**Background**

Pilots who race indoors and in gardens want a palm-sized FPV quadcopter: four rotors, flown through goggles by its live picture. We sell through model dealers, whose customers crash often and repair at home. We expect to sell 5,000 a year. We have moulding, machining, sheet-metal and assembly departments, and regular suppliers of castings, springs, rubber, electronics, cut sheet, finishing and fasteners.

**Goals**

- 75 mm between diagonally opposite motors.
- At most 80 g ready to fly, with thrust of at least four times the weight. The structure bears 1 N of thrust at each rotor.
- At least 4 minutes of mixed flying per pack.
- The pilot sees level ahead while the aircraft pitches 20 to 30 degrees nose-down.
- Owners change a propeller, motor, camera or pack without soldering, using at most a 1.5 mm hex key and a small cross-head screwdriver.
- It survives being snatched up by its top with 10 N, and a thumb pressing the camera with 30 N.
- The pack stays in place in a 100 g stop.

**Constraints**

- With propellers fitted, it stands in a case 115 x 115 x 70 mm inside.
- It takes the two-cell packs that dealers stock: 7.4 V, 300 mAh, 46 x 16.5 x 12 mm, 17 g; 10.5 A steadily (78 W) and 21 A in bursts; JST RCY power plug, JST XH balance plug.
- Dealers' spares must fit: boards on a 20 x 20 mm M2 pattern; motors on a 9 mm M2 circle; propellers on a 1.5 mm shaft with two M2 screws 5 mm apart.
- Setup is by USB Micro-B cable, with plug bodies up to 8.5 mm thick.
- Control is on 2.4 GHz. Analogue video is on 5.8 GHz, at 25 mW or less.
- It is flown in dry weather and lands on grass and concrete.

---

**What 75 mm leaves for the rotors**

1. A 75 mm diagonal puts neighbouring motors 53 mm apart. I make the rotors 49.8 mm across, which leaves 3.2 mm between discs and a swept outline of 103 mm.

2. I plan for 69 g, or 0.68 N. Hover takes 0.17 N a rotor and four times the weight takes 0.68 N. The frame is sized for 1 N.

3. The rotors are open. Guard rings 1 mm thick and 8 mm tall would add about 6 g in polycarbonate (π x 52 x 1 x 8 mm, four times), 9 % of the aircraft. Back to back they would leave the blade tips only 0.6 mm. Racing needs the thrust more. But open blades can cut a hand indoors, so clip-on guards must come with the aircraft: bows round the rotors' outer sides only, which miss the roof that full rings would overlap by 1.3 mm, and can stand 2 mm off the tips. I allow them the same 6 g with their clips; whether a push bends them into the blades is to be tested.

**Drive without gears**

4. Each rotor sits directly on a bought 1103 brushless motor of 7,500 rpm/V, which gives 9.55 / 7,500 = 1.27 mN m per ampere. A quarter of the pack's steady current gives 3.3 mN m; the motor's 5 A gives 6.4. I estimate hover at 15,000 rpm and 1.2 mN m. Four times the thrust needs twice the speed and four times the torque, so 30,000 rpm and 4.8 mN m. Two 1.5 x 4 x 2 mm ball bearings carry the shaft.

5. The propellers are polycarbonate, four-bladed, in two hands. Our moulding shop accepts no polycarbonate wall under 1 mm, so most of the blade is 1.05 mm thick and tapers to a 0.25 mm trailing edge. I estimate that this costs a fifth of the thrust against thin specialist blades, which fit the same seat. At the unloaded 55,500 rpm a blade pulls about 74 N (0.15 g at 14.5 mm radius), or 11 MPa at its root.

**Pack below, camera above**

6. The pack hangs under the frame and serves as the landing foot. A pierced cell can burn, so a hard shoe of 1 mm polycarbonate, 16 x 44 mm, is stuck under it. Every pack needs its own; three spare shoes come in the box. On the roof, the 16.5 mm wide pack would lie among the blades: at its ends, 23 mm from the middle, the discs leave 3.7 mm between them. The price is a narrow stance; I estimate that it tips at 22 degrees.

7. The camera is fixed at 25 degrees upward, the middle of the pitch range. It is a bought unit with a 25 mW transmitter.

**One flat plate carries everything**

8. The frame is a 1.5 mm phenolic laminate plate, 68.6 mm square over the motor pads. A 3.3 mm diagonal arm and a 3.1 mm side rail hold each pad. If the arm takes all of 1 N, the stress is 1 x 20.3 / (3.3 x 1.5² / 6) = 16 MPa, against roughly 100 for the laminate. A moulded polycarbonate arm of this section would bend 1.3 mm under the same load.

9. Phenolic laminate neither conducts under the boards nor screens the aerials, but it is weak in a crash. Carbon laminate is about five times as strong, so I keep the outline suitable for a carbon spare plate. That is why a 0.25 mm polyester film lies under the boards; the phenolic plate alone would not need it.

**Two boards, one above the other**

10. One 28 mm board would have to hold 24 power transistors, four motor sockets, the processor, the receiver and USB. I split them: a speed controller below and a flight controller above, joined by an eight-pin header. Silicone dampers below and rings above cushion the stack.

11. The 3.5 mm spacers set the USB axis 4.45 mm above the motor sockets. Half of an 8.5 mm plug needs 4.25. Above the axis, the roof leaves only 2.75 mm. At full width it would overhang the socket by up to 1.4 mm and stop a thick plug, so its right edge ends 0.5 mm behind the socket's mouth.

**A cover that comes off without tools**

12. Screws through the cover would be lost on the field. Instead the canopy stands on the plate, and a cap at each end slides over tongues of both canopy and tray. Slanted corners in the caps squeeze the two together by 0.2 mm.

13. Two prongs on the tray catch each cap by 0.45 mm a side. A pull on the cap acts about 1 mm outside each arm's middle and bends it slightly inward, so the hold is to be tested. Pinching strains an arm by about 1.5 x 1.4 x 0.45 / 7² = 1.9 %, which polycarbonate bears. I estimate 5 N a prong.

14. The lens barrel snaps into a split cradle on the roof. Two ribs under the roof stop 0.5 mm above the sockets, so a pressed roof comes to rest on them.

**Holding the pack**

15. An elastic band on two hooks presses the pack on a silicone pad, with an estimated 7 N. Two lugs at each end stop it after 0.5 mm. At 100 g the 17 g pack and its 0.8 g shoe push with 17.5 N, which gives 8.75 x 2.7 / (2.4 x 1.4² / 6) = 30 MPa in each lug, about half of polycarbonate's yield.

**Making**

- Plate: drilled and routed from sheet; the windows have rounded corners for the cutter.
- Canopy, tray, caps, propellers: injection-moulded polycarbonate, which 5,000 sets a year justify. The canopy's mould halves shut on each other at a slant behind the lens cradle. Windows in the tray's ears let the mould reach the hooks. The caps draw lengthways.
- Pad: pressed silicone. Film and shoe: die-cut from sheet, self-adhesive.
- Boards: FR4, with the sockets and the fuse soldered on.
- Bought: motors, camera, pack, band, connectors, fuse, dampers, spacers and M2 fasteners. The screws have nylon locking patches, because liquid threadlocker would craze the polycarbonate.

**Assembly and service**

1. Screw the motors to the plate from below, then bolt on the tray.
2. Push the stack screws up; add film, dampers, lower board, spacers, upper board, rings and nuts.
3. Plug in the motors. Their leads run along the side rails.
4. Snap the camera into the canopy, lower it, plug the camera in and push on both caps.
5. Fit the propellers, each with two M2 x 7 screws.
6. Button in the pad, stick the shoe under the pack, lay in the pack, join the power plug beside it and hook on the band.

A motor comes off with two cross-head screws and a plug. The boards and the plate also need a 4 mm nut spanner.

**Check against the brief**

- 75 mm diagonal: met, 1.414 x 53 mm.
- Mass: to be weighed. I plan 69 g with the pack's shoe and the fuse, and 75 with guards.
- Case: met, 103 x 103 mm (109 with guards) and 62 mm high to the antenna tip.
- 1 N a rotor: met, 16 MPa in the arm, which bears about 100, and about 13 in a blade's root (11 from spin, 2 from lift), which yields at about 60; vibration of the arms is to be tested.
- Four times the weight: to be tested, in bursts as long as the plugs bear; I estimate 0.8 N a rotor, where the pack reaches its 21 A, against 0.68 (0.78 at the full 80 g).
- 4 minutes: to be tested. The charge allows 4.5 A on average, but the RCY plug only 3 A; I estimate 2 A in hover (2.5 at the full 80 g).
- View ahead: met, 25 degrees, within 5 of either end.
- Repairs without soldering: met; propellers take the 1.5 mm key, motors the screwdriver, camera and pack no tool. Pinching the recessed prongs with fingernails is to be tested.
- 10 N on the top: to be tested. With all of it on the tail cap, the tray reaches about 33 MPa at the edge of the pad's seat. The cradle's hold on a camera snatched by itself has to be worked out.
- 30 N on the camera: to be tested; I estimate 35 MPa in the roof.
- 100 g stop: missed. The lugs need thicker, rounded roots: the blow after 0.5 mm of play can more than double their 30 MPa, past the yield. The band must keep the pack from tipping over them, and must press with more than 17.5 N instead of 7, because a stop can pull the pack off its pad with that force. Then the stop is to be tested.
- USB: to be tested. The canopy stays on, but an 8.5 mm plug clears the motor sockets by only 0.2 mm.
- Pack, spares' patterns and video band: met; 47 x 17.2 mm for the pack, patterns of 20 x 20, 9 and 5 mm, a 1.5 mm shaft, and 25 mW at 5.8 GHz.
- Control on 2.4 GHz: missed. The receiver's wire aerial is drawn about 23 mm long; a quarter wave is 31. The wire must be 8 mm longer, and held down: its free end lies under the front right rotor, less than 5 mm below the blades. A route and a holder have to be worked out that keep all 31 mm clear of blades, motors and pack; then the range is to be tested.
- Hands near the rotors indoors: missed. The guards' bows and clips have to be worked out, stiff enough that a push does not close the 2 mm to the blade tips.

**Weak spots**

- A 20 N knock on a motor gives some 330 MPa by the sum in point 8 and breaks a phenolic arm. The plate is also the slowest piece to replace. Whether the carbon plate, good for about 500 MPa, should be standard is still to be asked.
- The pack's RCY plug is rated at 3 A and the ZH motor plugs at 1 A. Both are within their ratings in hover only, so full throttle is for short bursts. The flight controller eases the throttle back after as many seconds as a heat test of both allows. A lower ceiling on the current would not do: four times the thrust takes eight times the hover power, at least 16 A.
- The pack has no main fuse. So that a short on the boards cannot start a fire, the speed controller has a 15 A fuse beside its plus lead: three quarters of that rating is 11.3 A, just above the pack's steady 10.5 A. Whether it lasts through bursts of 21 A and opens soon enough on a short is to be tested. The leads ahead of it stay without a fuse, and can short in a crash: the fuse must move up to the power socket.
- The aircraft lands on its pack. The shoe covers it underneath only; its sides and ends stay bare, and hard landings on stones are to be tested. The band's 1.1 mm cords run under the shoe, so concrete wears what holds the pack: the shoe must be thicker, with grooves for them.

**Next**

1. Work out the guards, the aerial's route, the stronger lugs and band, the thicker shoe and the fuse's new place, and bring them into the model that follows, which has none of them yet. Work out the cradle's hold on the camera too.
2. Hold the release until all of these are in and everything is tested.

design.py (build123d, millimetres) builds the pieces and their assembly, and ends with product, the parts list, where each made piece names the folder of its shop programs. Its other words: bodies: what moves as one, the first standing still; joins: how the copies of a body hold; joints: a tree, each at 0 in the pose drawn; cables: drawn only; order: each copy with the way it comes from, and how far; show: about six seconds of the product at work; in_place: wound, tied or threaded where it sits; yearly: how many are made in a year; spec: the ratings, loads, sizes and flows of such a product; drives: what moves each axis; balances: it walks, flies, swims or balances. Part 1 of 2:

FILE: design.py
from functools import cache
from math import cos, hypot, radians, sin, sqrt, tan

from build123d import *


# ---- M2 fasteners
M2, M2_PITCH, M2_CLEAR = 2, 0.4, 2.2
PAN_D, PAN_H = 3.5, 1.3  # JIS B 1111 head
CAP_D, CAP_H, CAP_KEY, CAP_KNURL = 3.8, 2, 1.5, 16  # ISO 4762 head
NUT_AF, NUT_H = 4, 1.6  # ISO 4032
MOTOR_SCREW_L, TRAY_SCREW_L, STACK_SCREW_L, PROP_SCREW_L = 4, 5, 14, 7

# ---- Main plate
ARM = 26.5  # each rotor axis from the centre, in x and in y
PLATE_T = 1.5
MOTOR_PAD_D, MOTOR_PAD_BORE = 15.6, 4.8
MOTOR_PCD = 9  # the mounting circle of 11xx motors
STACK = 20  # the 20 x 20 standard of flight boards
TRAY_BOLT_X = 19
PLATE_FILLET = 2
ARM_EDGE, RAIL_EDGE = 3.55, 30.3  # outer edge of an arm above the diagonal; outer edge of a rail
PLATE_SIDE = [(25.3, 1.3), (RAIL_EDGE, 11.6, 4), (RAIL_EDGE, ARM), (ARM - ARM_EDGE, ARM), (11.8, 11.8 + ARM_EDGE, 3)]
PLATE_NOSE = [(4.2, 21.2, 1.5), (4.2, 23.4, 1)]
HORN_X, HORN_Y = 6.3, -18.8  # the two horns of the tail: their inner edge and their flat end
PLATE_TAIL = [(HORN_X, -14, 1.5), (HORN_X, HORN_Y, 0.3), (7.35, HORN_Y, 0.6)]
PLATE_WINDOW = [(11.5, 5, 2), (12.7, 7, 2), (12.7, 11.55, 1.5), (ARM + 0.7, ARM - 0.45), (ARM + 0.7, 12, 3), (22.7, 3, 1.5), (16.4, 3, 1.2)]
PLATE_HOLE = (9, 14, 3)  # lightening hole under the boards

# ---- Motor 1103; heights from its mounting face
MOTOR_H, BELL_D, BELL_SEAT_D = 12.2, 14.2, 8.8
BELL_Z, RING_Z, RING_WALL = 10, 5.3, 0.5
SPOKES, SPOKE_W, SPOKE_TURN = 5, 1.8, 26
SHAFT_D, SHAFT_OUT = 1.5, 4
LOBE_D, LOBE_H, CUP_D, CUP_Z, CUP_FLOOR, CUP_TOP = 3.8, 2.2, 12.8, 3, 3.8, 5
TUBE_D, TUBE_TOP = 4.8, 8.9
BEARING_D, BEARING_W, BEARING_Z = 4, 2, 0.9  # 681X, 1.5 x 4 x 2
STATOR_D, STATOR_H, TEETH, TOOTH_W = 11, 3, 9, 1
STATOR_Z = TUBE_TOP - STATOR_H
POLES, AIR_GAP = 12, 0.2
CLIP_Z, CLIP_T, GROOVE_D, WASHER_T = 0.4, 0.25, 1.1, 0.2
SLEEVE_W, SLEEVE_H, SLEEVE_END = 4.2, 2.2, 12

# ---- Propeller; heights from its seat
HUB_D, HUB_H, PROP_SCREWS = 9.3, 5, 5  # the 5 mm two-screw seat of micro propellers
PROP_HOLE = M2_CLEAR
PROP_BORE, PROP_LEAD_IN, PROP_LAND, PROP_RELIEF = SHAFT_D - 0.01, 0.3, 2.5, 1.6  # a light push fit on the shaft centres it
HUB_POCKETS, HUB_POCKET_D, HUB_POCKET_H = (4.7, 5), 1.3, 2.5
BLADES, BLADE_TURN, BLADE_ROOT = 4, 45, 4.4
BLADE_T = 1.05  # the thinnest polycarbonate wall that the shop moulds; a propeller specialist's blades are about 0.5
# radius; leading and trailing edge across the blade; their heights; thickness square to the chord
BLADE = [(3.0, 2.4, -2.5, 4.3, 0.7, 1.3), (5.2, 3.2, -2.9, 4.35, 0.65, 1.15), (7.5, 3.45, -3.15, 4.35, 0.65, BLADE_T), (10.5, 3.5, -3.4, 4.35, 0.7, BLADE_T),
         (13.5, 3.6, -3.55, 4.35, 0.95, BLADE_T), (16, 3.6, -3.45, 4.3, 1.3, BLADE_T), (18.2, 3.5, -3.1, 4.25, 1.65, BLADE_T), (20.5, 3.25, -2.25, 4.2, 2.2, BLADE_T),
         (22.5, 2.95, -1.1, 4.15, 2.75, BLADE_T), (23.7, 2.65, -0.25, 4.1, 3.15, BLADE_T), (24.4, 2.25, -0.1, 4.0, 3.25, 0.9), (24.85, 1.45, 0.1, 3.8, 3.35, 0.5)]
BLADE_CAMBER, BLADE_NOSE, BLADE_TAPER, TRAILING_EDGE = 0.04, 0.7, 1.2, 0.25
# name: side, end, sense seen from above (1 anticlockwise), angle at which it rests
ROTORS = {"rear right": (1, -1, 1, 5), "front right": (1, 1, -1, -3), "rear left": (-1, -1, -1, -2), "front left": (-1, 1, 1, 2)}

# ---- Board stack
DAMPER_D, DAMPER_FREE, DAMPER_H = 4.6, 2.2, 2  # drawn as the nut squeezes it
SPACER_D, SPACER_H = 4, 3.5  # the largest Micro-B overmould, 8.5 thick, passes over the motor sockets
FILM, FILM_R, FILM_NOTCH = (22, 28, 0.25), 1, 7.3
ESC_T, FC_T, BOARD, BOARD_R = 1.6, 1.2, 28, 4
ESC_Z = DAMPER_H
ESC_TOP = ESC_Z + ESC_T
FC_Z = ESC_TOP + SPACER_H
FC_TOP = FC_Z + FC_T
ORING_BORE, ORING_CORD, ORING_H = 2, 2, 1.7  # the nut squeezes it 15 %; drawn round
ESC_STRIP = (30.8, 20)  # over the pad strips
ESC_NOTCH_X, ESC_NOTCH_W = 13.9, 1.9
POWER_HOLES, POWER_HOLE_D = [(5, 11.9), (1.4, 11.9)], 1.8  # plus, minus
FUSE_AT, FUSE = (4.2, 8.8), (6.1, 2.7, 2.7)  # beside the plus hole, under the upper board
FC_WAIST = 24.2
ZH_Y, ZH_PITCH, ZH_PIN = 5.3, 1.5, 0.5  # JST ZH, three poles
ZH_L, ZH_W, ZH_H, ZH_DEEP, ZH_FLANGE = 4.5, 6, 3.5, 3.3, 1.4
ZH_ROOM = (4.8, 2.4)
PLUG_GRIP = 0.03
ZH_DROP = 0.5  # the housing's middle lies so far under its pins
SH_PITCH, SH_L, SH_H, SH_DEEP, SH_ROOM = 1, 4.2, 2.9, 3, (5, 1.9)  # JST SH
CAMERA_SOCKET, LED_SOCKET, BUZZER_SOCKET = (-12.1, 3.3), (-12.1, -3.3), (-4.8, -13.7)  # middle of each mouth
ANTENNA_PAD, ANTENNA_HOLE = (5.4, 12.9), 0.5
USB_AT, USB_W, USB_L, USB_H = (13, 2.2), 7.4, 5, 2.5  # USB Micro-B
HEADER_AT, HEADER_PITCH, HEADER_PIN, HEADER_HOLE = (0.4, -10.8), 1.27, 0.4, 0.7  # 2 x 4
HEADER_BODY, HEADER_H, RECEPTACLE_H = (5.2, 3.2), 1.5, 2.2

# ---- Canopy
DRAFT, ROOT_R, RIM_R = 0.7, 0.4, 0.25  # degrees; radii of inside corners and of the roof's rim
SHUT_OFF = 3  # degrees; the lean of the edges of fin, skirts and jaws along which the mould's halves shut on each other
ROOF_Z, ROOF_T = 13.8, 1.5
NOSE_Y, TAIL_Y = 26.3, -24.3  # where canopy and tray end; the caps begin SEAM further on
SEAM = 0.2
ROOF_LINE = [(NOSE_Y + 4, 4.8), (12, ROOF_Z, 9), (-12.5, ROOF_Z, 7), (-21, 8.6, 3), (TAIL_Y - 1, 1.6)]
WING_X, WING_STEP_X, WING_STEP_Y, WING_STEP, LIP_Z = 14.5, 7.9, 5.8, 0.45, 15.6
CANOPY_PLAN = [(1.65, TAIL_Y), (1.85, -20.6, 12), (3.4, -16, 15), (6.5, -11.2, 12), (WING_X, -2.8, 0.8), (WING_X, 2.8, 0.8), (3.55, 13.8, 8),
               (3.55, 21.6, 2.5), (7.6, 23.6, 0.5), (5.75, NOSE_Y)]
END_PLAY = 0.1  # between each end of the plate and the canopy's stop
SKIRT_Y, SKIRT_T, SKIRT_Z = 23.6, 1.2, -1.2  # skirts and heels stay clear of the tray: the canopy stands on the plate
LEG_X, LEG_Y = 2.4, 21.8  # two ribs in the nose stand on the plate and stop on its end
HEEL_X, HEEL_Y = 7.9, (-21, -17.6)  # two heels hook round the plate's horns
FIN_Y, CHANNEL_Y, CHANNEL_W = -16.8, -18.3, 1.4
FOOT_W, FOOT_H, FOOT_T = 11.7, 3, 1.3
TAILPLANE = [(11.95, -22.5, 0.3), (11.95, -19.2), (11.2, -18.3), (4, -16.5)]
LEDGE_X, LEDGE_Y, LEDGE_NOTCH = -5.1, (0.6, 2.7), 0.5  # the camera board's lower corners stand in notched ledges, and keep the horizon level
WINDOW_X, WINDOW_FRONT, WINDOW_BACK = (-6.7, 8.3), 5.7, -8.8
WINDOW = [(WINDOW_X[0], WINDOW_BACK, 0.6), (5.6, WINDOW_BACK), (WINDOW_X[1], -6, 2), (WINDOW_X[1], LEDGE_Y[0], 0.4), (-WINDOW_X[0], LEDGE_Y[0]), (-WINDOW_X[0], WINDOW_FRONT),
          (WINDOW_X[0], WINDOW_FRONT), (WINDOW_X[0], LEDGE_Y[1], 0.4), (LEDGE_X, LEDGE_Y[1]), (LEDGE_X, LEDGE_Y[0]), (WINDOW_X[0], LEDGE_Y[0], 0.4)]
RIB_T = 1.1
BUMPER_AT, BUMPER_L, BUMPER_GAP = (8.9, 5), 3.4, 0.5  # a pressed roof comes to rest on the sockets below it
USB_ROOF_X = USB_AT[0] - 0.5  # the right wing ends behind the USB socket's mouth, clear of a thick plug
CRADLE_W, CRADLE_FROM, CRADLE_TO, CRADLE_TOP, CRADLE_KNEE = 13.4, 3.65, 5.95, 2.8, -4.2  # in the camera's axes
CRADLE_ROOT_Z = ROOF_Z - 1
CRADLE_SEAT, CRADLE_MOUTH, CRADLE_SLIT = 6.8, 6.4, 4  # the jaws are moulded closer than the barrel, and spring apart at the slit
CRADLE_THROAT = sqrt(CRADLE_SEAT ** 2 - CRADLE_MOUTH ** 2) / 2
LIP_ROOM_W, LIP_ROOM_Y, LIP_END = 7.2, 5.6, (5.05, 21)  # under their lips the jaws are open to the window, so that the mould has no undercut

# ---- Caps and their latches; lengths outward from the seam
CAP_L, CAP_BOTTOM, CAP_FLOOR, CAP_DEEP, CAP_ROOM_W = 3.5, -5, -3.9, 1.7, 8.8
CAP_PLAY, CAP_ROUND, CAP_LEAD_IN = 0.1, 0.25, 0.3
CAP_VEE, CAP_SQUEEZE = 0.9, 0.2  # the hollow's slanted corners centre canopy and tray, and spring them together on the plate
NOSE_TONGUE_Z = 4.2
NOSE_CAP = dict(back_w=11.7, front_w=9.9, back_z=6.8, front_z=4.2, corner=1.5, room_top=NOSE_TONGUE_Z + CAP_PLAY)
TAIL_CAP = dict(back_w=11.8, front_w=11.3, back_z=4.4, front_z=4.3, corner=0.4, room_top=FOOT_H + CAP_PLAY)  # heights
PANEL_W, PANEL_DEEP, PANEL_Z = 6.9, 0.75, (-4, 3.3)
LATCH_WINDOW_W, LATCH_WINDOW_Z = 4.6, (-2.4, 2.3)
TAB_W, TAB_L, TAB_Z = 3.4, 3.1, (0.6, 2.1)  # the canopy's tab fills the window's upper half
PRONG_Z = (-2.2, 0.3)  # the tray's two prongs fill its lower half, and are pinched together to free the cap
PRONG_GAP, PRONG_T, PRONG_ROOT, PRONG_RISE, BARB = 1.5, 1.4, -4.1, -2.2, 0.45
LATCH_SLIT, RAMP_L, RAMP_W = 1, 0.8, 0.55  # a ramp on each side of the window leads the barbs in
TONGUE_W, TONGUE_L, TONGUE_ROOT = CAP_ROOM_W - 2 * CAP_PLAY, CAP_DEEP - CAP_ROUND, -1.4

# ---- Tray
TRAY_T = 1.5
TRAY_TOP, TRAY_UNDER = -PLATE_T, -PLATE_T - TRAY_T
EAR = [(14.8, 7.5, 1), (22.3, 2.7, 0.5)]
SPINE_X, SPINE_Y, NECK_X, NECK_Y = 7.6, 15, 6, 19.5
TRAY_END_L, TRAY_END_Z = 7, CAP_FLOOR + CAP_PLAY  # the thicker ends, which carry the prongs
STOP_X, STOP_T, STOP_Z, STOP_GAP = (3.3, 5.7), 1.4, -6.5, 0.5  # two lugs at each end stop the pack before it reaches a cap
WALL_X, WALL_T, WALL_Z, GUSSET_X, GUSSET_T = 8.6, 1.3, -7, 13.1, 1.2
HOOK_X, HOOK_W, HOOK_T, HOOK_LIP = 12.1, 6, 1.2, 0.6
EAR_WINDOW_X, EAR_WINDOW_W = 15.4, 6.6
EAR_RIM_W, EAR_RIM_H = 0.6, 0.3  # a low bead, over which a socket reaches the nut

# ---- Battery
PAD, PAD_R, PAD_SEAT, PAD_PLAY = (12, 24, 1.5), 2, 0.4, 0.3  # the pad lies in a shallow seat
BUTTON_PITCH, BUTTON_NECK, BUTTON_HEAD, BUTTON_H = 8, 3, 4, 1.3  # its two buttons snap through the tray, into the plate's lightening hole
PACK_W, PACK_L, PACK_H, PACK_Y, PACK_R = 16.5, 46, 12, 0.7, 1.6
PACK_TOP = TRAY_UNDER + PAD_SEAT - PAD[2]
PACK_UNDER = PACK_TOP - PACK_H
SHOE, SHOE_R = (16, 44, 1), 2  # a hard sole under the pack, on which the band presses
BAND_D, BAND_Y = 1.1, 3.6  # the cord as stretched to nearly twice its length; it presses the pack on its pad with about 7 N
RCY_T, RCY_H, RCY_FRONT, RCY_SOCKET_L, RCY_PLUG_OUT, RCY_PLUG_IN, RCY_PITCH = 4, 6.6, 14.5, 20, 6.3, 8, 2.5  # JST RCY
RCY_X, RCY_Z = -(PACK_W + RCY_T) / 2, -11.6
XH_AT, XH_TURN, XH_L, XH_W, XH_T, XH_PITCH = (-0.7, -27.4, -9.5), -7, 7.7, 8.2, 4.1, 2.5  # JST XH, three poles
DECK = -PACK_UNDER + SHOE[2] + BAND_D  # top of the plate above the floor

# ---- Camera; its axes start on the lens axis at the front of its first board, and y looks out of the lens
CAMERA_AT, CAMERA_TILT = (0, 0.65, 19.3), 25
CAM_X, CAM_Z, CAM_T, CAM_GAP = (-6.6, 8.1), (-6, 6.7), 1, 3.1
LENS_D, LENS_L, LENS_HEAD, BARREL_D, HOLDER_D, HOLDER_L, GLASS_D = 10.1, 9, 2.8, 7, 7.8, 3.5, 7.8  # M7 barrel
AERIAL_X, AERIAL_LEAN, AERIAL_SIDE = 4.9, 18, -2.5
AERIAL = [(2, 5.5), (2.1, 7.5), (2.85, 8.5), (2.85, 12.5), (2.5, 12.5), (2.5, 18), (1.5, 19.8), (1.5, 26)]  # radius, length

LOW = (Align.CENTER, Align.CENTER, Align.MIN)
CAMERA = Pos(*CAMERA_AT) * Rot(CAMERA_TILT, 0, 0)


def outline(corners):
    """A face through corners (x, y) or (x, y, radius)."""
    with BuildSketch() as sketch:
        Polygon(*[c[:2] for c in corners], align=None)
        for x, y, radius in (c for c in corners if len(c) == 3):
            fillet(sketch.vertices().sort_by_distance((x, y, 0))[0], radius)
    face = sketch.face()
    return face if face.normal_at().Z > 0 else -face


def both_sides(half):
    return [*half, *[(-x, *rest) for x, *rest in reversed(half)]]


def both_ends(half):
    return [*[(x, -y, *rest) for x, y, *rest in reversed(half)], *half]


def level(z):
    return Plane.XY.offset(z)


def across(y):
    """A plane at y whose sketch has x to the right and z up; it extrudes toward -y."""
    return Plane.XZ.offset(-y)


def edges_at(part, *places):
    """The edges whose middles lie nearest to these places and to their mirror images across the centre plane."""
    edges = part.edges()
    return list({min(edges, key=lambda e: (e @ 0.5 - Vector(side * x, y, z)).length) for x, y, z in places for side in (1, -1)})


def turned(profile):
    """A solid of revolution about z through (radius, height) corners."""
    with BuildPart() as part:
        revolve(Plane.XZ * outline(profile), Axis.Z)
    return part.part


def ring(bore, outside, low, high):
    return turned([(bore / 2, low), (outside / 2, low), (outside / 2, high), (bore / 2, high)])


# ================================================================ Airframe

def motor_axes():
    return [(side * ARM, end * ARM) for side, end, _, _ in ROTORS.values()]


def plate_outline():
    with BuildSketch() as sketch:
        add(outline(both_sides([*PLATE_TAIL, *both_ends(PLATE_SIDE), *PLATE_NOSE])))
        window = outline(both_ends(PLATE_WINDOW))
        add([window, window.rotate(Axis.Z, 180)], mode=Mode.SUBTRACT)
        with Locations(*motor_axes()):
            Circle(MOTOR_PAD_D / 2)
        roots = [v for v in sketch.vertices() if abs((Vector(abs(v.X), abs(v.Y)) - Vector(ARM, ARM)).length - MOTOR_PAD_D / 2) < 0.01 and abs(abs(v.Y) - ARM) > 0.01]
        fillet(roots, PLATE_FILLET)
        RectangleRounded(*PLATE_HOLE, mode=Mode.SUBTRACT)
    return sketch.face()


def make_plate():
    with BuildPart() as plate:
        extrude(plate_outline(), amount=PLATE_T, dir=(0, 0, -1))
        with Locations(*motor_axes()):
            Hole(MOTOR_PAD_BORE / 2)  # clears the shaft's clip
            with PolarLocations(MOTOR_PCD / 2, 4, 45):
                Hole(M2_CLEAR / 2)
        with GridLocations(STACK, STACK, 2, 2):
            Hole(M2_CLEAR / 2)
        with GridLocations(2 * TRAY_BOLT_X, 0, 2, 1):
            Hole(M2_CLEAR / 2)
    return plate.part


def under_roof(drop):
    """All that lies under the roof's top, less drop."""
    (front, _), (back, _) = ROOF_LINE[0], ROOF_LINE[-1]
    with BuildPart() as room:
        side = outline([*[(y, z - drop, *r) for y, z, *r in ROOF_LINE], (back, -10), (front, -10)])
        extrude(Plane.YZ * side, amount=2 * WING_X, both=True)
    return room.part


@cache
def canopy_room():
    """The open room under the roof: across the boards and into the nose, but for its two legs; the plate's end passes under them, and the prongs between them."""
    (shoulder_x, shoulder_y, _), (nose_x, _) = CANOPY_PLAN[-2:]
    run = (nose_x - shoulder_x) / (NOSE_Y - shoulder_y)
    inner = lambda y: (shoulder_x + run * (y - shoulder_y) - SKIRT_T * sqrt(1 + run ** 2), y)
    wall = NOSE_Y - SKIRT_T
    nose = [inner(SKIRT_Y), inner(wall), (LEG_X + RIB_T, wall), (LEG_X + RIB_T, LEG_Y), (LEG_X, LEG_Y), (LEG_X, wall)]
    with BuildPart() as room:
        extrude(level(TRAY_UNDER) * outline(both_sides([(2 * WING_X - 1, FIN_Y), (2 * WING_X - 1, SKIRT_Y), *nose])), amount=ROOF_Z - TRAY_UNDER)
        steps = [f for f in room.faces() if min(abs(f.center().Y - y) for y in (FIN_Y, SKIRT_Y)) < 0.01]
        draft(steps, level(FOOT_H), SHUT_OFF)
        draft(room.faces().filter_by(lambda f: abs(f.normal_at().Z) < 0.001), level(TRAY_UNDER), DRAFT)
        add(under_roof(ROOF_T), mode=Mode.INTERSECT)
        with Locations((0, PLATE_NOSE[-1][1] + END_PLAY, TRAY_UNDER)):
            Box(2 * NECK_X, 2 * SKIRT_T, -TRAY_UNDER, align=(Align.CENTER, Align.MAX, Align.MIN))
        with Locations((0, NOSE_Y, TRAY_UNDER)):
            Box(2 * LEG_X - 0.2, 2 * SKIRT_T + 0.6, TAB_Z[0] - TRAY_UNDER, align=LOW)
    return room.part


def foot_room():
    """The hollow under the tail's foot."""
    with BuildPart() as room:
        with Locations((0, CHANNEL_Y + 0.2, TRAY_UNDER)):
            Box(FOOT_W - 2 * FOOT_T, 10, FOOT_H - FOOT_T - TRAY_UNDER, align=(Align.CENTER, Align.MAX, Align.MIN))
        fillet(room.edges().filter_by(lambda e: e.center().Z > TRAY_UNDER), ROOT_R)
    return room.part


def cradle_slot():
    """The seat of the lens barrel, with its narrower mouth and lead-in."""
    with BuildPart() as slot:
        with BuildSketch(across(CRADLE_TO)):
            Circle(CRADLE_SEAT / 2)
            add(outline(both_sides([(CRADLE_MOUTH / 2, 0), (CRADLE_MOUTH / 2, CRADLE_THROAT + 0.3), (BARREL_D / 2 + 0.3, CRADLE_TOP + 0.5)])))
        extrude(amount=CRADLE_TO - CRADLE_FROM)
    return slot.part


def in_camera(y, z):
    """A point of the camera's side view in the aircraft's y and z."""
    return tuple((CAMERA * Pos(0, y, z)).position)[1:]


def leaning(y, z, way):
    """A plane across the aircraft through y and z that faces forward (way 1) or aft (-1), and upward by the shut-off's angle."""
    return Plane((0, y, z), x_dir=(1, 0, 0), z_dir=(0, way * cos(radians(SHUT_OFF)), sin(radians(SHUT_OFF))))


def cradle_side():
    """Seen from the side, the jaws lean back from a nearly upright root at the front of the camera's window."""
    front, back = in_camera(CRADLE_TO, CRADLE_KNEE), in_camera(CRADLE_FROM, CRADLE_TOP)
    lean, steep, tilt = (front[1] - CRADLE_ROOT_Z) * tan(radians(DRAFT)), tan(radians(SHUT_OFF)), tan(radians(CAMERA_TILT))
    rise = (back[0] + (back[1] - CRADLE_ROOT_Z) * tilt - WINDOW_FRONT) / (tilt - steep)
    knee = (WINDOW_FRONT - rise * steep, CRADLE_ROOT_Z + rise)
    return Plane.YZ * outline([(WINDOW_FRONT, CRADLE_ROOT_Z), (front[0] + lean, CRADLE_ROOT_Z), front, in_camera(CRADLE_TO, CRADLE_TOP), back, knee])


def cradle_front():
    """Seen from the front, the jaws narrow toward their tips."""
    half = CRADLE_W / 2
    return Plane.XZ * outline(both_sides([(half, CRADLE_ROOT_Z), (half - ROOF_Z * tan(radians(SHUT_OFF)), CRADLE_ROOT_Z + ROOF_Z)]))


CRADLE_BACK = leaning(LEDGE_Y[1], ROOF_Z, -1)  # trims the jaws, so that they do not hang over the left ledge


def under_lips(up):
    """The way from the window to the jaws' lips, as far as up in the camera's axes."""
    with BuildPart() as way:
        with BuildSketch(level(ROOF_Z)), Locations((0, LEDGE_Y[0])):
            Rectangle(LIP_ROOM_W, LIP_ROOM_Y, align=(Align.CENTER, Align.MIN))
        extrude(amount=ROOF_Z, taper=DRAFT)
        split(bisect_by=leaning(LIP_ROOM_Y, ROOF_Z, 1), keep=Keep.BOTTOM)
        split(bisect_by=Plane(CAMERA).offset(up), keep=Keep.BOTTOM)
    return way.part


def cradle():
    with BuildPart() as jaws:
        extrude(cradle_side(), amount=CRADLE_W, both=True)
        extrude(cradle_front(), amount=2 * CRADLE_TO, both=True, mode=Mode.INTERSECT)
        crown = jaws.faces().sort_by(Axis.Z)[-1]
        fillet([e for e in crown.edges() if abs(e.center().X) > BARREL_D / 2], 1.1)
        split(bisect_by=CRADLE_BACK, keep=Keep.BOTTOM)
        add([CAMERA * cradle_slot(), under_lips(0)], mode=Mode.SUBTRACT)
        with Locations((0, *LIP_END)):  # the lips end where the seat begins below them
            Box(CRADLE_SEAT + 0.1, CRADLE_TO, CRADLE_TO, align=(Align.CENTER, Align.MIN, Align.MIN), mode=Mode.SUBTRACT)
        with BuildSketch(across(2 * CRADLE_TO)):
            add(outline(both_sides([(CRADLE_SLIT / 2, ROOF_Z + 0.7, 1.2), (CRADLE_SLIT / 2 + 0.15, ROOF_Z + 12)])))
        extrude(amount=2 * CRADLE_TO, mode=Mode.SUBTRACT)
    return jaws.part


def wing_dish():
    """The hollow of the right wing, which turns up at its tip."""
    floor, far = ROOF_Z - WING_STEP, WING_X - WING_STEP_X
    with BuildPart() as dish:
        section = outline([(WING_STEP_X - 0.4, LIP_Z + 1), (WING_STEP_X - 0.4, ROOF_Z + 0.4), (WING_STEP_X + WING_STEP, floor), (WING_X - 2, floor, 1.5), (WING_X - 1.2, LIP_Z + 1)])
        extrude(Plane.XZ * section, amount=WING_X, both=True)
        plan = outline(both_ends([(WING_STEP_X - 1, WING_STEP_Y - 1), (WING_X, WING_STEP_Y + far)]))
        extrude(plan, amount=LIP_Z + 1, mode=Mode.INTERSECT)
    return dish.part


def tongue(top):
    """Reaches from inside the canopy's wall into a cap, with a tab that goes on through the window; y = 0 is the seam."""
    half, vee = TONGUE_W / 2, CAP_VEE - 2 * CAP_PLAY
    with BuildPart() as part:
        with BuildSketch(across(TONGUE_L)):
            add(outline(both_sides([(TAB_W / 2, TAB_Z[0]), (TAB_W / 2, top - FOOT_T, 0.3), (half, top - FOOT_T), (half, top - vee), (half - vee, top)])))
        extrude(amount=TONGUE_L - TONGUE_ROOT)
        with Locations((0, TONGUE_L, TAB_Z[0])):
            Box(TAB_W, TAB_L - TONGUE_L, TAB_Z[1] - TAB_Z[0], align=(Align.CENTER, Align.MIN, Align.MIN))
        chamfer(part.faces().sort_by(Axis.Y)[-1].edges().filter_by(lambda e: e.center().Z > TAB_Z[0] + 0.1), CAP_LEAD_IN)
    return part.part


def heel():
    """Lies behind the right horn and along its inner edge, which locates the canopy's tail."""
    inside, (back, front) = FOOT_W / 2 - FOOT_T, HEEL_Y
    plan = [(inside, TAIL_Y), (FOOT_W / 2, TAIL_Y), (FOOT_W / 2, back, ROOT_R), (HEEL_X, back, 0.5), (HEEL_X, HORN_Y - END_PLAY), (HORN_X - END_PLAY, HORN_Y - END_PLAY),
            (HORN_X - END_PLAY, front, 0.5), (inside, front)]
    with BuildPart() as part:
        extrude(outline(plan), amount=SKIRT_Z)
        chamfer(part.edges().group_by(Axis.Z)[0].sort_by_distance((HEEL_X - 0.5, HORN_Y, SKIRT_Z))[0], CAP_LEAD_IN)
    return part.part


def ledge_room():
    """What the camera takes from the ledges, in its own axes: a notch for the board's lower edge, and room for its pins behind."""
    floor = CAM_Z[0] + 0.04  # the jaws press the board on it
    side = outline([(1, floor), (1, 0), (-CAM_GAP, 0), (-CAM_GAP, floor + LEDGE_NOTCH), (-CAM_T, floor + LEDGE_NOTCH), (-CAM_T, floor)])
    with BuildPart() as room:
        extrude(Plane.YZ.offset(WINDOW_X[0]) * side, amount=WINDOW_X[1] - WINDOW_X[0])
    return room.part


def make_canopy():
    with BuildPart() as canopy:
        # roof, nose skirts and tail fin share one drafted outline
        extrude(level(SKIRT_Z) * outline(both_sides(CANOPY_PLAN)), amount=LIP_Z - SKIRT_Z)
        draft(canopy.faces().filter_by(lambda f: abs(f.normal_at().Z) < 0.1), level(FOOT_H), DRAFT)
        walls = canopy.part
        add(under_roof(0), mode=Mode.INTERSECT)
        fillet([e for e in canopy.edges() if min((e @ 0).Z, (e @ 1).Z) > 0 and abs(e.center().X) > 1], RIM_R)
        with BuildPart():
            lip = outline([(WING_X - 2.7, ROOF_Z - 1), (WING_X + 1, ROOF_Z - 1), (WING_X + 1, LIP_Z + 1), (WING_X - 1.4, LIP_Z + 1)])
            extrude([Plane.XZ * lip, Plane.XZ * lip.mirror(Plane.YZ)], amount=WING_STEP_Y + 1, both=True)
            add(walls, mode=Mode.INTERSECT)
        with PolarLocations(0, 2):
            add(wing_dish(), mode=Mode.SUBTRACT)
        plug_room = outline([(USB_ROOF_X, LIP_Z + 1), (USB_ROOF_X + 0.07, ROOF_Z - 2 * ROOF_T), (WING_X + 1, ROOF_Z - 2 * ROOF_T), (WING_X + 1, LIP_Z + 1)])
        extrude(Plane.XZ * plug_room, amount=WING_X, both=True, mode=Mode.SUBTRACT)
        # tail: two ribs with a channel between, on a hollow foot with a flat tailplane
        with Locations((0, 0, FOOT_H)):
            Box(FOOT_W, 1 - TAIL_Y, 2 * FOOT_H, align=(Align.CENTER, Align.MAX, Align.MAX), mode=Mode.SUBTRACT)
        with BuildSketch(level(FOOT_H)), Locations((0, CHANNEL_Y)):
            Rectangle(CHANNEL_W, CHANNEL_Y - TAIL_Y + 1, align=(Align.CENTER, Align.MAX))
        extrude(amount=ROOF_Z, taper=-DRAFT, mode=Mode.SUBTRACT)
        tailplane = outline(both_sides(TAILPLANE))
        extrude(tailplane, amount=FOOT_T)
        with BuildSketch():
            add(tailplane)
            with Locations((0, TAIL_Y)):
                Rectangle(FOOT_W, CHANNEL_Y - TAIL_Y, align=(Align.CENTER, Align.MIN))
            Rectangle(FOOT_W, 4 * -TAIL_Y, mode=Mode.INTERSECT)
        extrude(amount=FOOT_H)
        add([canopy_room(), foot_room()], mode=Mode.SUBTRACT)
        add([heel(), heel().mirror(Plane.YZ), NOSE_SEAM * tongue(NOSE_TONGUE_Z), TAIL_SEAM * tongue(FOOT_H)])
        for side, socket_h in ((1, USB_H), (-1, SH_H)):
            with BuildSketch(level(ROOF_Z - ROOF_T)), Locations((side * BUMPER_AT[0], BUMPER_AT[1])):
                SlotOverall(BUMPER_L, RIB_T, rotation=-45 * side)
            extrude(amount=FC_TOP + socket_h + BUMPER_GAP - ROOF_Z + ROOF_T, taper=2 * DRAFT)
        # camera
        extrude(level(ROOF_Z - ROOF_T) * outline(WINDOW), amount=ROOF_T, mode=Mode.SUBTRACT)
        add(CAMERA * ledge_room(), mode=Mode.SUBTRACT)
        add(cradle())
        fillet(edges_at(canopy, (0, CRADLE_TO + 2, ROOF_Z), (0, FIN_Y, ROOF_Z - 4), (FOOT_W / 2, TAILPLANE[1][1], FOOT_T)), ROOT_R)
    return canopy.part


def cap_room(room_top):
    """The hollow for the tongues, and the ramps that lead the barbs into the window."""
    half, edge = CAP_ROOM_W / 2, LATCH_WINDOW_W / 2
    with BuildPart() as room:
        with BuildSketch(across(CAP_DEEP)):
            add(outline(both_sides([(half - CAP_VEE, CAP_FLOOR), (half, CAP_FLOOR + CAP_VEE), (half, room_top - CAP_VEE), (half - CAP_VEE, room_top)])))
        extrude(amount=CAP_DEEP)
        fillet(room.faces().sort_by(Axis.Y)[-1].edges(), CAP_ROUND)
        with BuildSketch(level(LATCH_WINDOW_Z[0])):
            add(outline(both_sides([(edge + RAMP_W, CAP_DEEP), (edge, CAP_DEEP + RAMP_L)])))
        extrude(amount=TAB_Z[0] - LATCH_WINDOW_Z[0])
    return room.part


def cap(back_w, front_w, back_z, front_z, corner, room_top):
    """A cap that slides over the tongues of canopy and tray; its open back lies on y = 0."""
    with BuildPart() as part:
        extrude(level(CAP_BOTTOM) * outline(both_sides([(back_w / 2, 0), (front_w / 2, CAP_L, corner)])), amount=back_z - CAP_BOTTOM)
        extrude(Plane.YZ * outline([(0, CAP_BOTTOM), (CAP_L, CAP_BOTTOM + 0.1), (CAP_L, front_z), (0, back_z)]), amount=back_w, both=True, mode=Mode.INTERSECT)
        fillet([e for face in part.faces().filter_by(lambda f: abs(f.normal_at().Z) > 0.7) for e in face.edges() if e.center().Y > 0.1], 0.3)
        add(cap_room(room_top), mode=Mode.SUBTRACT)
        chamfer(part.faces().sort_by(Axis.Y)[0].inner_wires().edges(), CAP_LEAD_IN)
        with BuildSketch(across(CAP_L)):
            with Locations((0, sum(PANEL_Z) / 2)):
                RectangleRounded(PANEL_W, PANEL_Z[1] - PANEL_Z[0], 0.3)
        extrude(amount=PANEL_DEEP, mode=Mode.SUBTRACT)
        fillet(part.edges(Select.LAST).group_by(Axis.Y)[0], CAP_ROUND)
        with BuildSketch(across(CAP_L)):
            with Locations((0, sum(LATCH_WINDOW_Z) / 2)):
                RectangleRounded(LATCH_WINDOW_W, LATCH_WINDOW_Z[1] - LATCH_WINDOW_Z[0], 0.3)
        extrude(amount=CAP_L, mode=Mode.SUBTRACT)
    return part.part


def make_nose_cap():
    return cap(**NOSE_CAP)


def make_tail_cap():
    return cap(**TAIL_CAP)


NOSE_SEAM, TAIL_SEAM = Pos(0, NOSE_Y + SEAM), Pos(0, TAIL_Y - SEAM) * Rot(0, 0, 180)


def prong():
    inner, outer, tip = PRONG_GAP / 2, PRONG_GAP / 2 + PRONG_T, LATCH_WINDOW_W / 2 + BARB
    catch, end, (low, high) = CAP_L - PANEL_DEEP + CAP_PLAY / 2, CAP_L - CAP_PLAY / 2, PRONG_Z
    plan = [(inner, PRONG_ROOT), (outer, PRONG_ROOT), (outer, catch), (tip, catch), (tip, catch + 0.25), (tip - 0.4, end), (inner, end)]
    side = [(PRONG_ROOT, TRAY_TOP), (PRONG_ROOT, TRAY_END_Z), (TONGUE_L, TRAY_END_Z, 0.5), (TONGUE_L, low, 0.2), (end, low), (end, high),
            (PRONG_RISE + high - TRAY_TOP, high, 1), (PRONG_RISE, TRAY_TOP)]
    with BuildPart() as arm:
        extrude(level(TRAY_END_Z) * outline(plan), amount=high - TRAY_END_Z)
        extrude(Plane.YZ * outline(side), amount=TONGUE_W, mode=Mode.INTERSECT)
    return arm.part


def latch_room():
    """Frees two prongs from the tray, by slits with round ends, and slants the tongues beside them for the cap's corners."""
    half, vee = TONGUE_W / 2, CAP_VEE - 2 * CAP_PLAY - CAP_SQUEEZE
    with BuildPart() as room:
        with BuildSketch(level(TRAY_TOP)), Locations((0, PRONG_ROOT)):
            Rectangle(PRONG_GAP + 2 * (PRONG_T + LATCH_SLIT), CAP_L - PRONG_ROOT, align=(Align.CENTER, Align.MIN))
            Circle(PRONG_GAP / 2)
            with GridLocations(PRONG_GAP + 2 * PRONG_T + LATCH_SLIT, 0, 2, 1):
                Circle(LATCH_SLIT / 2)
        extrude(amount=CAP_BOTTOM - TRAY_TOP)
        with BuildSketch(across(CAP_L)):
            add(outline([(half - vee, TRAY_END_Z), (half, TRAY_END_Z), (half, TRAY_END_Z + vee)]))
            mirror(about=Plane.YZ)
        extrude(amount=CAP_L + SEAM)
    return room.part


def pack_stops():
    with BuildPart() as stops:
        with BuildSketch(level(TRAY_END_Z)), Locations((0, PACK_Y)), GridLocations(sum(STOP_X), PACK_L + 2 * STOP_GAP + STOP_T, 2, 2):
            RectangleRounded(STOP_X[1] - STOP_X[0], STOP_T, 0.4)
        extrude(amount=STOP_Z - TRAY_END_Z, taper=2 * DRAFT)
        fillet(stops.edges().group_by(Axis.Z)[0], RIM_R)  # no sharp edge meets the pouch
    return stops.part


def ear_window():
    """The window over a hook, through which the mould reaches it."""
    inner = WALL_X + WALL_T - 0.2
    with BuildPart() as window:
        extrude(level(TRAY_TOP) * outline(both_ends([(EAR_WINDOW_X, EAR_WINDOW_W / 2, 1), (inner, EAR_WINDOW_W / 2)])), amount=TRAY_TOP - WALL_Z - HOOK_T, dir=(0, 0, -1), taper=DRAFT)
    return window.part


def tray_side():
    """An ear with its rim, wall, gussets and hook."""
    half = EAR[0][1]
    with BuildPart() as side:
        extrude(level(TRAY_UNDER) * outline(both_ends([*reversed(EAR), (0, half)])), amount=TRAY_T)
        with BuildSketch(Plane.XY.offset(TRAY_UNDER)):
            with Locations((WALL_X, 0)):
                Rectangle(WALL_T, 2 * half, align=(Align.MIN, Align.CENTER))
                with GridLocations(0, 2 * half - GUSSET_T, 1, 2):
                    Rectangle(GUSSET_X - WALL_X, GUSSET_T, align=(Align.MIN, Align.CENTER))
        extrude(amount=WALL_Z - TRAY_UNDER, taper=DRAFT)
        fillet(side.edges(Select.LAST).group_by(Axis.Z)[-1].filter_by(lambda e: abs(e.center().Y) < half - GUSSET_T + 0.2 and e.center().X < GUSSET_X - 0.5), ROOT_R)
        slope = outline([(GUSSET_X + 0.1, TRAY_UNDER - 0.3), (GUSSET_X + 0.1, WALL_Z), (WALL_X + WALL_T + 0.5, WALL_Z)])
        extrude(Plane.XZ * slope, amount=half, both=True, mode=Mode.SUBTRACT)
        with BuildSketch(level(TRAY_UNDER)):
            add(outline(both_ends([*reversed(EAR), (0, half)])))
            offset(amount=-EAR_RIM_W, mode=Mode.SUBTRACT)
            with Locations((WALL_X + WALL_T / 2, 0)):
                Rectangle(2 * WALL_X, 4 * half, align=(Align.MIN, Align.CENTER), mode=Mode.INTERSECT)
        extrude(amount=-EAR_RIM_H, taper=DRAFT)
        add(ear_window(), mode=Mode.SUBTRACT)
        top = WALL_Z + HOOK_T
        hook = outline([(WALL_X + 0.5, WALL_Z), (HOOK_X, WALL_Z, 0.5), (HOOK_X, top + HOOK_LIP), (HOOK_X - 0.8, top + HOOK_LIP), (HOOK_X - 1.1, top), (WALL_X + 0.5, top)])
        extrude(Plane.XZ * hook, amount=HOOK_W / 2, both=True)
        with Locations((TRAY_BOLT_X, 0)):
            Hole(M2_CLEAR / 2)
    return side.part


def make_tray():
    (shoulder_x, shoulder_y, _), (nose_x, _) = CANOPY_PLAN[-2:]
    tongue_x, reach = TONGUE_W / 2, SEAM + TONGUE_L
    nose = [(shoulder_x, shoulder_y), (nose_x, NOSE_Y), (tongue_x, NOSE_Y), (tongue_x, NOSE_Y + reach)]
    tail = [(tongue_x, TAIL_Y - reach), (tongue_x, TAIL_Y), (FOOT_W / 2, TAIL_Y), (FOOT_W / 2, TAILPLANE[0][1])]
    back, front = TAIL_Y + TRAY_END_L, NOSE_Y - TRAY_END_L
    with BuildPart() as tray:
        spine = [(SPINE_X, -SPINE_Y, 3), (SPINE_X, SPINE_Y, 3), (NECK_X, NECK_Y, 3), (NECK_X, shoulder_y - 1.3, 1)]
        extrude(level(TRAY_TOP) * outline(both_sides([*tail, *spine, *nose])), amount=TRAY_END_Z - TRAY_TOP)
        middle = outline([(back, TRAY_END_Z), (back + TRAY_T, TRAY_UNDER), (front - TRAY_T, TRAY_UNDER), (front, TRAY_END_Z)])
        extrude(Plane.YZ * middle, amount=2 * SPINE_X, both=True, mode=Mode.SUBTRACT)
        with PolarLocations(0, 2):
            add(tray_side())
        with Locations(NOSE_SEAM, TAIL_SEAM):
            add(latch_room(), mode=Mode.SUBTRACT)
            add([prong(), prong().mirror(Plane.YZ)])
        add(pack_stops())
        with BuildSketch(level(TRAY_UNDER)):
            RectangleRounded(PAD[0] + 2 * PAD_PLAY, PAD[1] + 2 * PAD_PLAY, PAD_R + PAD_PLAY)
        extrude(amount=PAD_SEAT, mode=Mode.SUBTRACT)
        with GridLocations(0, BUTTON_PITCH, 1, 2):
            Hole(BUTTON_NECK / 2)
    return tray.part


def make_battery_pad():
    with BuildPart() as pad:
        with BuildSketch():
            RectangleRounded(*PAD[:2], PAD_R)
        extrude(amount=PAD[2])
        neck, head, top = BUTTON_NECK / 2, BUTTON_HEAD / 2, TRAY_TOP - PACK_TOP
        with GridLocations(0, BUTTON_PITCH, 1, 2):
            add(turned([(0, 0), (neck, 0), (neck, top), (head, top), (head, top + 0.4), (neck - 0.3, top + BUTTON_H, 0.3), (0, top + BUTTON_H)]))
    return pad.part


def film_corners():
    """A cross that lies between the four dampers."""
    width, length, _ = FILM
    return both_sides(both_ends([(width / 2, FILM_NOTCH, FILM_R), (FILM_NOTCH, FILM_NOTCH, FILM_R), (FILM_NOTCH, length / 2, FILM_R)]))


def make_insulating_film():
    with BuildPart() as film:
        extrude(outline(film_corners()), amount=FILM[2])
    return film.part


def make_pack_shoe():
    with BuildPart() as shoe:
        with BuildSketch():
            RectangleRounded(*SHOE[:2], SHOE_R)
        extrude(amount=SHOE[2])
    return shoe.part


# ================================================================ Propellers

def blade_point(station, s, rise=0):
    """A point s of the way from trailing to leading edge, so far above the camber line."""
    radius, lead, trail, lead_z, trail_z, _ = station
    z = trail_z + (lead_z - trail_z) * s + 4 * BLADE_CAMBER * (lead - trail) * s * (1 - s)
    return radius, trail + (lead - trail) * s, z + rise


@cache
def blade():
    """One blade along x, for anticlockwise running: a cambered section with a round nose, which tapers to a fine trailing edge."""
    sections = []
    for station in BLADE:
        _, lead, trail, lead_z, trail_z, thickness = station
        width = lead - trail
        half = thickness / 2 * hypot(width, lead_z - trail_z) / width
        nose, tail = min(BLADE_NOSE / width, 0.35), min(BLADE_TAPER / width, 0.45)
        with BuildLine() as section:
            for skin in (1, -1):
                at = lambda s, rise=half, side=skin: blade_point(station, s, side * rise)
                Line(at(0, 0), at(0, TRAILING_EDGE / 2))
                Bezier(at(0, TRAILING_EDGE / 2), at(0.6 * tail), at(tail))
                ThreePointArc(at(tail), at((tail + 1 - nose) / 2), at(1 - nose))
                Bezier(at(1 - nose), at(1 - nose / 8), at(1, 0))
        sections.append(Face(section.wire()))
    with BuildPart() as part:
        loft(sections)
        Hole(BLADE_ROOT)
    return part.part


@cache
def hub():
    with BuildPart() as part:
        with BuildSketch():
            Circle(HUB_D / 2 + 0.05)
        extrude(amount=HUB_H, taper=DRAFT)
        fillet(part.edges().sort_by(Axis.Z)[-1], 0.15)
        flare = HUB_H * tan(radians(DRAFT))
        bore, relief, land = PROP_BORE / 2, PROP_RELIEF / 2, PROP_LEAD_IN + PROP_LAND
        add(turned([(0, 0), (bore + PROP_LEAD_IN, 0), (bore, PROP_LEAD_IN), (bore, land), (relief, land + 0.2), (relief + flare, HUB_H), (0, HUB_H)]), mode=Mode.SUBTRACT)
        with GridLocations(PROP_SCREWS, 0, 2, 1):
            Cone(PROP_HOLE / 2 + flare, PROP_HOLE / 2, HUB_H, align=LOW, mode=Mode.SUBTRACT)
        r = HUB_POCKET_D / 2
        with GridLocations(*HUB_POCKETS, 2, 2):
            add(turned([(0, HUB_H - HUB_POCKET_H), (r - flare, HUB_H - HUB_POCKET_H), (r, HUB_H - 0.2), (r + 0.3, HUB_H), (0, HUB_H)]), mode=Mode.SUBTRACT)
    return part.part


def propeller(sense):
    with BuildPart() as prop:
        add(hub())
        with PolarLocations(0, BLADES, BLADE_TURN):
            add(blade())
        if sense < 0:
            mirror(about=Plane.XZ, mode=Mode.REPLACE)
    return prop.part


def make_propeller_ccw():
    return propeller(1)


def make_propeller_cw():
    return propeller(-1)


# ================================================================ Motor (bought); its lead leaves toward -y

def make_motor_base():
    with BuildPart() as base:
        with BuildSketch() as foot:
            Circle(4.3)
            with PolarLocations(MOTOR_PCD / 2, 4, 45):
                Circle(LOBE_D / 2)
            fillet([v for v in foot.vertices() if abs(Vector(v).length - 4.3) < 0.01 and abs(v.Y) > 0.01], 0.8)
        extrude(amount=LOBE_H)
        with BuildSketch():
            Circle(3.2)
            with PolarLocations(MOTOR_PCD / 2, 4, 45):
                Circle(LOBE_D / 2 - 0.2)
        extrude(amount=CUP_Z)
        cup = CUP_D / 2
        add(turned([(0, CUP_Z), (cup - 0.4, CUP_Z), (cup, CUP_Z + 0.4), (cup, CUP_TOP), (cup - 0.5, CUP_TOP), (cup - 0.5, CUP_FLOOR), (TUBE_D / 2 + 0.3, CUP_FLOOR),
                    (TUBE_D / 2 + 0.3, STATOR_Z), (TUBE_D / 2, STATOR_Z), (TUBE_D / 2, TUBE_TOP), (0, TUBE_TOP)]))
        with PolarLocations(MOTOR_PCD / 2 + 0.1, 4), Locations((0, 0, LOBE_H)):
            Cylinder(1.15, CUP_TOP, align=LOW, mode=Mode.SUBTRACT)  # vents
        with PolarLocations(MOTOR_PCD / 2, 4, 45):
            Hole(M2 / 2)
        seat, upper = BEARING_D / 2, TUBE_TOP - BEARING_W
        add(turned([(0, 0), (seat + 0.3, 0), (seat + 0.3, BEARING_Z - 0.3), (seat, BEARING_Z), (seat, BEARING_Z + BEARING_W), (seat - 0.35, BEARING_Z + BEARING_W),
                    (seat - 0.35, upper), (seat, upper), (seat, TUBE_TOP), (0, TUBE_TOP)]), mode=Mode.SUBTRACT)
    return base.part


@cache
def make_motor_stator():
    with BuildPart() as stator:
        with BuildSketch(level(STATOR_Z)):
            Circle(STATOR_D / 2)
            Circle(STATOR_D / 2 - 0.5, mode=Mode.SUBTRACT)
            with PolarLocations(STATOR_D / 2, TEETH, 180 / TEETH):
                Rectangle(2, 0.8, mode=Mode.SUBTRACT)
            with PolarLocations(STATOR_D / 2 - 1.7, TEETH):
                Rectangle(2.8, TOOTH_W)
            Circle(TUBE_D / 2 + 0.55)
            Circle(TUBE_D / 2, mode=Mode.SUBTRACT)
        extrude(amount=STATOR_H)
    return stator.part

def make_motor_winding():
    """Nine coils, linked underneath."""
    inner, outer, head = TUBE_D / 2 + 0.6, STATOR_D / 2 - 0.55, 0.85
    with BuildPart() as winding:
        add(turned([(inner, STATOR_Z - head), (outer, STATOR_Z - head, 0.5), (outer, TUBE_TOP + head, 0.5), (inner, TUBE_TOP + head, 0.5)]))
        with PolarLocations(STATOR_D / 2 - 1.5, TEETH, 180 / TEETH):
            Box(3, 0.3, 2 * MOTOR_H, mode=Mode.SUBTRACT)
        with PolarLocations(STATOR_D / 2 - 1.5, TEETH), Locations((0, 0, STATOR_Z)):
            Box(3, TOOTH_W, STATOR_H, align=LOW, mode=Mode.SUBTRACT)
        add(ring(2 * inner + 0.2, 2 * inner + 1.6, STATOR_Z - head - 0.5, STATOR_Z - head + 0.1))
    return winding.part


def make_motor_bearing_outer():
    """Outer ring with its two shields."""
    r = BEARING_D / 2
    return turned([(1.15, 0.1), (r - 0.35, 0.1), (r - 0.35, 0), (r, 0), (r, BEARING_W), (r - 0.35, BEARING_W), (r - 0.35, BEARING_W - 0.1), (1.15, BEARING_W - 0.1)])


def make_motor_bearing_inner():
    return ring(SHAFT_D, 2.24, 0, BEARING_W)


def make_motor_shaft():
    r, top = SHAFT_D / 2, MOTOR_H + SHAFT_OUT
    return turned([(0, 0.05), (r - 0.1, 0.05), (r, 0.15), (r, CLIP_Z), (GROOVE_D / 2, CLIP_Z), (GROOVE_D / 2, CLIP_Z + CLIP_T), (r, CLIP_Z + CLIP_T), (r, top - 0.2), (r - 0.2, top), (0, top)])


def make_motor_clip():
    with BuildPart() as clip:
        add(ring(GROOVE_D, 2.9, CLIP_Z, CLIP_Z + CLIP_T))
        Box(2, GROOVE_D - 0.2, 2, align=(Align.MIN, Align.CENTER, Align.MIN), mode=Mode.SUBTRACT)
    return clip.part


def make_motor_washer():
    return ring(SHAFT_D, 2.3, CLIP_Z + CLIP_T, CLIP_Z + CLIP_T + WASHER_T)


def make_motor_bell():
    r, seat, inside = BELL_D / 2, BELL_SEAT_D / 2, BELL_D / 2 - RING_WALL
    with BuildPart() as bell:
        add(turned([(SHAFT_D / 2, TUBE_TOP), (1.1, TUBE_TOP), (1.4, BELL_Z + 0.1), (seat - 0.5, BELL_Z + 0.1), (seat, MOTOR_H - 0.9), (inside - 0.5, BELL_Z + 0.1), (inside - 0.5, BELL_Z - 0.6),
                    (inside, BELL_Z - 0.6), (inside, BELL_Z), (r, BELL_Z), (r, BELL_Z + 0.3), (seat, MOTOR_H), (SHAFT_D / 2, MOTOR_H)]))
        with BuildSketch(level(TUBE_TOP)) as vents:
            Circle(inside - 0.25)
            Circle(seat + 0.1, mode=Mode.SUBTRACT)
            with PolarLocations(r - 1.5, SPOKES, SPOKE_TURN):
                Rectangle(4, SPOKE_W, mode=Mode.SUBTRACT)
            fillet(vents.vertices(), 0.4)
        extrude(amount=MOTOR_H, mode=Mode.SUBTRACT)
        with GridLocations(PROP_SCREWS, 0, 2, 1):
            Hole(M2 / 2)
    return bell.part


def make_motor_ring():
    r = BELL_D / 2
    return turned([(r - RING_WALL, RING_Z), (r - 0.25, RING_Z), (r, RING_Z + 0.25), (r, BELL_Z), (r - RING_WALL, BELL_Z)])


def make_motor_magnet():
    with BuildPart() as magnet:
        section = outline([(STATOR_D / 2 + AIR_GAP, STATOR_Z - 0.25), (BELL_D / 2 - RING_WALL, STATOR_Z - 0.25), (BELL_D / 2 - RING_WALL, TUBE_TOP + 0.25), (STATOR_D / 2 + AIR_GAP, TUBE_TOP + 0.25)])
        revolve(Plane.XZ * section, Axis.Z, 0.8 * 360 / POLES)
    return magnet.part


def make_motor_sleeve():
    """Heat-shrink over the three leads."""
    with BuildPart() as sleeve:
        for y, width, height in ((4.3, 2.4, 1.9), (6.4, 3.6, SLEEVE_H), (8, SLEEVE_W, SLEEVE_H + 0.2), (10, SLEEVE_W + 0.1, SLEEVE_H + 0.1), (SLEEVE_END, SLEEVE_W, SLEEVE_H)):
            with BuildSketch(across(-y)), Locations((0, 1.35)):
                RectangleRounded(width, height, 0.85)
        loft(ruled=True)
    return sleeve.part


# ================================================================ Fasteners and dampers (bought)

def shank(length):
    return [(M2 / 2, 0), (M2 / 2, 0.24 - length), (M2 / 2 - 0.24, -length), (0, -length)]


def pan_screw(length):
    with BuildPart() as screw:
        add(turned([(0, PAN_H), (PAN_D / 2, PAN_H, 0.7), (PAN_D / 2, 0), *shank(length)]))
        wing = outline([(-1.1, PAN_H + 0.01), (-0.3, 0.2), (0.3, 0.2), (1.1, PAN_H + 0.01)])
        extrude([Plane.XZ * wing, Plane.YZ * wing], amount=0.25, both=True, mode=Mode.SUBTRACT)
    return screw.part


def make_motor_screw():
    return pan_screw(MOTOR_SCREW_L)


def make_tray_screw():
    return pan_screw(TRAY_SCREW_L)


def make_stack_screw():
    return pan_screw(STACK_SCREW_L)


def make_propeller_screw():
    with BuildPart() as screw:
        add(turned([(0, CAP_H), (CAP_D / 2, CAP_H, 0.25), (CAP_D / 2, 0), *shank(PROP_SCREW_L)]))
        with BuildSketch(level(CAP_H)):
            RegularPolygon(CAP_KEY / 2, 6, major_radius=False)
        extrude(amount=-1.1, mode=Mode.SUBTRACT)
        with BuildSketch(), PolarLocations(CAP_D / 2, CAP_KNURL):
            Rectangle(0.2, 0.2, rotation=45)
        extrude(amount=CAP_H - 0.5, mode=Mode.SUBTRACT)
    return screw.part


def make_nut():
    flat, corner = NUT_AF / 2, NUT_AF / 2 + 0.4
    with BuildPart() as nut:
        with BuildSketch():
            RegularPolygon(flat, 6, major_radius=False)
        extrude(amount=NUT_H)
        add(turned([(M2 / 2, 0), (flat - 0.05, 0), (corner, 0.28), (corner, NUT_H - 0.28), (flat - 0.05, NUT_H), (M2 / 2, NUT_H)]), mode=Mode.INTERSECT)
    return nut.part


def make_damper():
    return turned([(M2 / 2, 0), (DAMPER_D / 2, 0, 0.5), (DAMPER_D / 2, DAMPER_H, 0.5), (M2 / 2, DAMPER_H)])


def make_spacer():
    with BuildPart() as spacer:
        Cylinder(SPACER_D / 2, SPACER_H, align=LOW)
        chamfer(spacer.edges().filter_by(GeomType.CIRCLE), 0.2)
        Hole(M2_CLEAR / 2)
    return spacer.part


def make_damping_ring():
    with BuildPart() as oring:
        Torus((ORING_BORE + ORING_CORD) / 2, ORING_CORD / 2)
    return oring.part


# ================================================================ Boards and their connectors; a board's underside is its z = 0

def esc_outline():
    with BuildSketch() as sketch:
        RectangleRounded(BOARD, BOARD, BOARD_R)
        Rectangle(*ESC_STRIP)
        fillet([v for v in sketch.vertices() if abs(abs(v.Y) - ESC_STRIP[1] / 2) < 0.01 and abs(v.X) < BOARD / 2 + 0.01], 0.5)
        with GridLocations(2 * ESC_NOTCH_X + 4, 0, 2, 1):
            RectangleRounded(4, ESC_NOTCH_W, 0.6, mode=Mode.SUBTRACT)
    return sketch.face()


def make_speed_controller():
    with BuildPart() as board:
        extrude(esc_outline(), amount=ESC_T)
        with GridLocations(STACK, STACK, 2, 2):
            Hole(M2_CLEAR / 2)
        with Locations(*POWER_HOLES):
            Hole(POWER_HOLE_D / 2)
    return board.part


def fc_outline():
    with BuildSketch() as sketch:
        Rectangle(FC_WAIST, STACK)
        with GridLocations(0, STACK, 1, 2):
            SlotOverall(BOARD, 2 * BOARD_R)
        fillet([v for v in sketch.vertices() if abs(abs(v.X) - FC_WAIST / 2) < 0.01], 0.6)
    return sketch.face()


def make_flight_controller():
    with BuildPart() as board:
        extrude(fc_outline(), amount=FC_T)
        with GridLocations(STACK, STACK, 2, 2):
            Hole(M2_CLEAR / 2)
        with Locations(HEADER_AT), GridLocations(HEADER_PITCH, HEADER_PITCH, 4, 2):
            Hole(HEADER_HOLE / 2)
        with Locations(ANTENNA_PAD):
            Hole(ANTENNA_HOLE / 2)
    return board.part


def make_stack_header():
    """Its pins rise through the upper board into the receptacle."""
    with BuildPart() as header:
        Box(*HEADER_BODY, HEADER_H, align=LOW)
        with GridLocations(HEADER_PITCH, HEADER_PITCH, 4, 2):
            Box(HEADER_PIN, HEADER_PIN, SPACER_H + FC_T + RECEPTACLE_H - 0.4, align=LOW)
    return header.part


def make_stack_receptacle():
    with BuildPart() as receptacle:
        Box(*HEADER_BODY, RECEPTACLE_H, align=LOW)
        with GridLocations(HEADER_PITCH, HEADER_PITCH, 4, 2):
            Box(HEADER_PIN, HEADER_PIN, RECEPTACLE_H, align=LOW, mode=Mode.SUBTRACT)
    return receptacle.part


def make_main_fuse():
    with BuildPart() as fuse:
        Box(*FUSE, align=LOW)
    return fuse.part


FROM_X = (Align.MIN, Align.CENTER, Align.CENTER)


def make_motor_socket():
    """Lies against the board's edge at x = 0, with its pins on the board's top at z = 0."""
    middle = ZH_PIN / 2 - ZH_DROP
    with BuildPart() as socket:
        with Locations((0, 0, middle)):
            Box(ZH_L, ZH_W, ZH_H, align=FROM_X)
        chamfer(socket.edges().filter_by(Axis.X), 0.15)
        with Locations((ZH_L - ZH_DEEP, 0, middle)):
            Box(ZH_DEEP, *ZH_ROOM, align=FROM_X, mode=Mode.SUBTRACT)
        with Locations((2.4, 0, middle + ZH_H / 2)), GridLocations(0, 4.2, 1, 2):
            Box(1, 0.6, 1.2, mode=Mode.SUBTRACT)  # latch windows
        with Locations((0.9, 0, middle + ZH_H / 2)):
            Box(0.3, ZH_W, 0.2, mode=Mode.SUBTRACT)  # step of the back wall
        with Locations((2.4, 0, middle - 0.2)):
            Box(ZH_L, ZH_W, 0.9, align=FROM_X, mode=Mode.SUBTRACT)  # key slots
        with Locations((0, 0, ZH_PIN / 2)), GridLocations(0, ZH_PITCH, 1, 3):
            Box(ZH_L, ZH_PIN, ZH_PIN, align=FROM_X, mode=Mode.SUBTRACT)
    return socket.part


def make_motor_socket_pin():
    with BuildPart() as pin:
        with Locations((-1.5, 0, ZH_PIN / 2)):
            Box(5.2, ZH_PIN, ZH_PIN, align=FROM_X)
    return pin.part
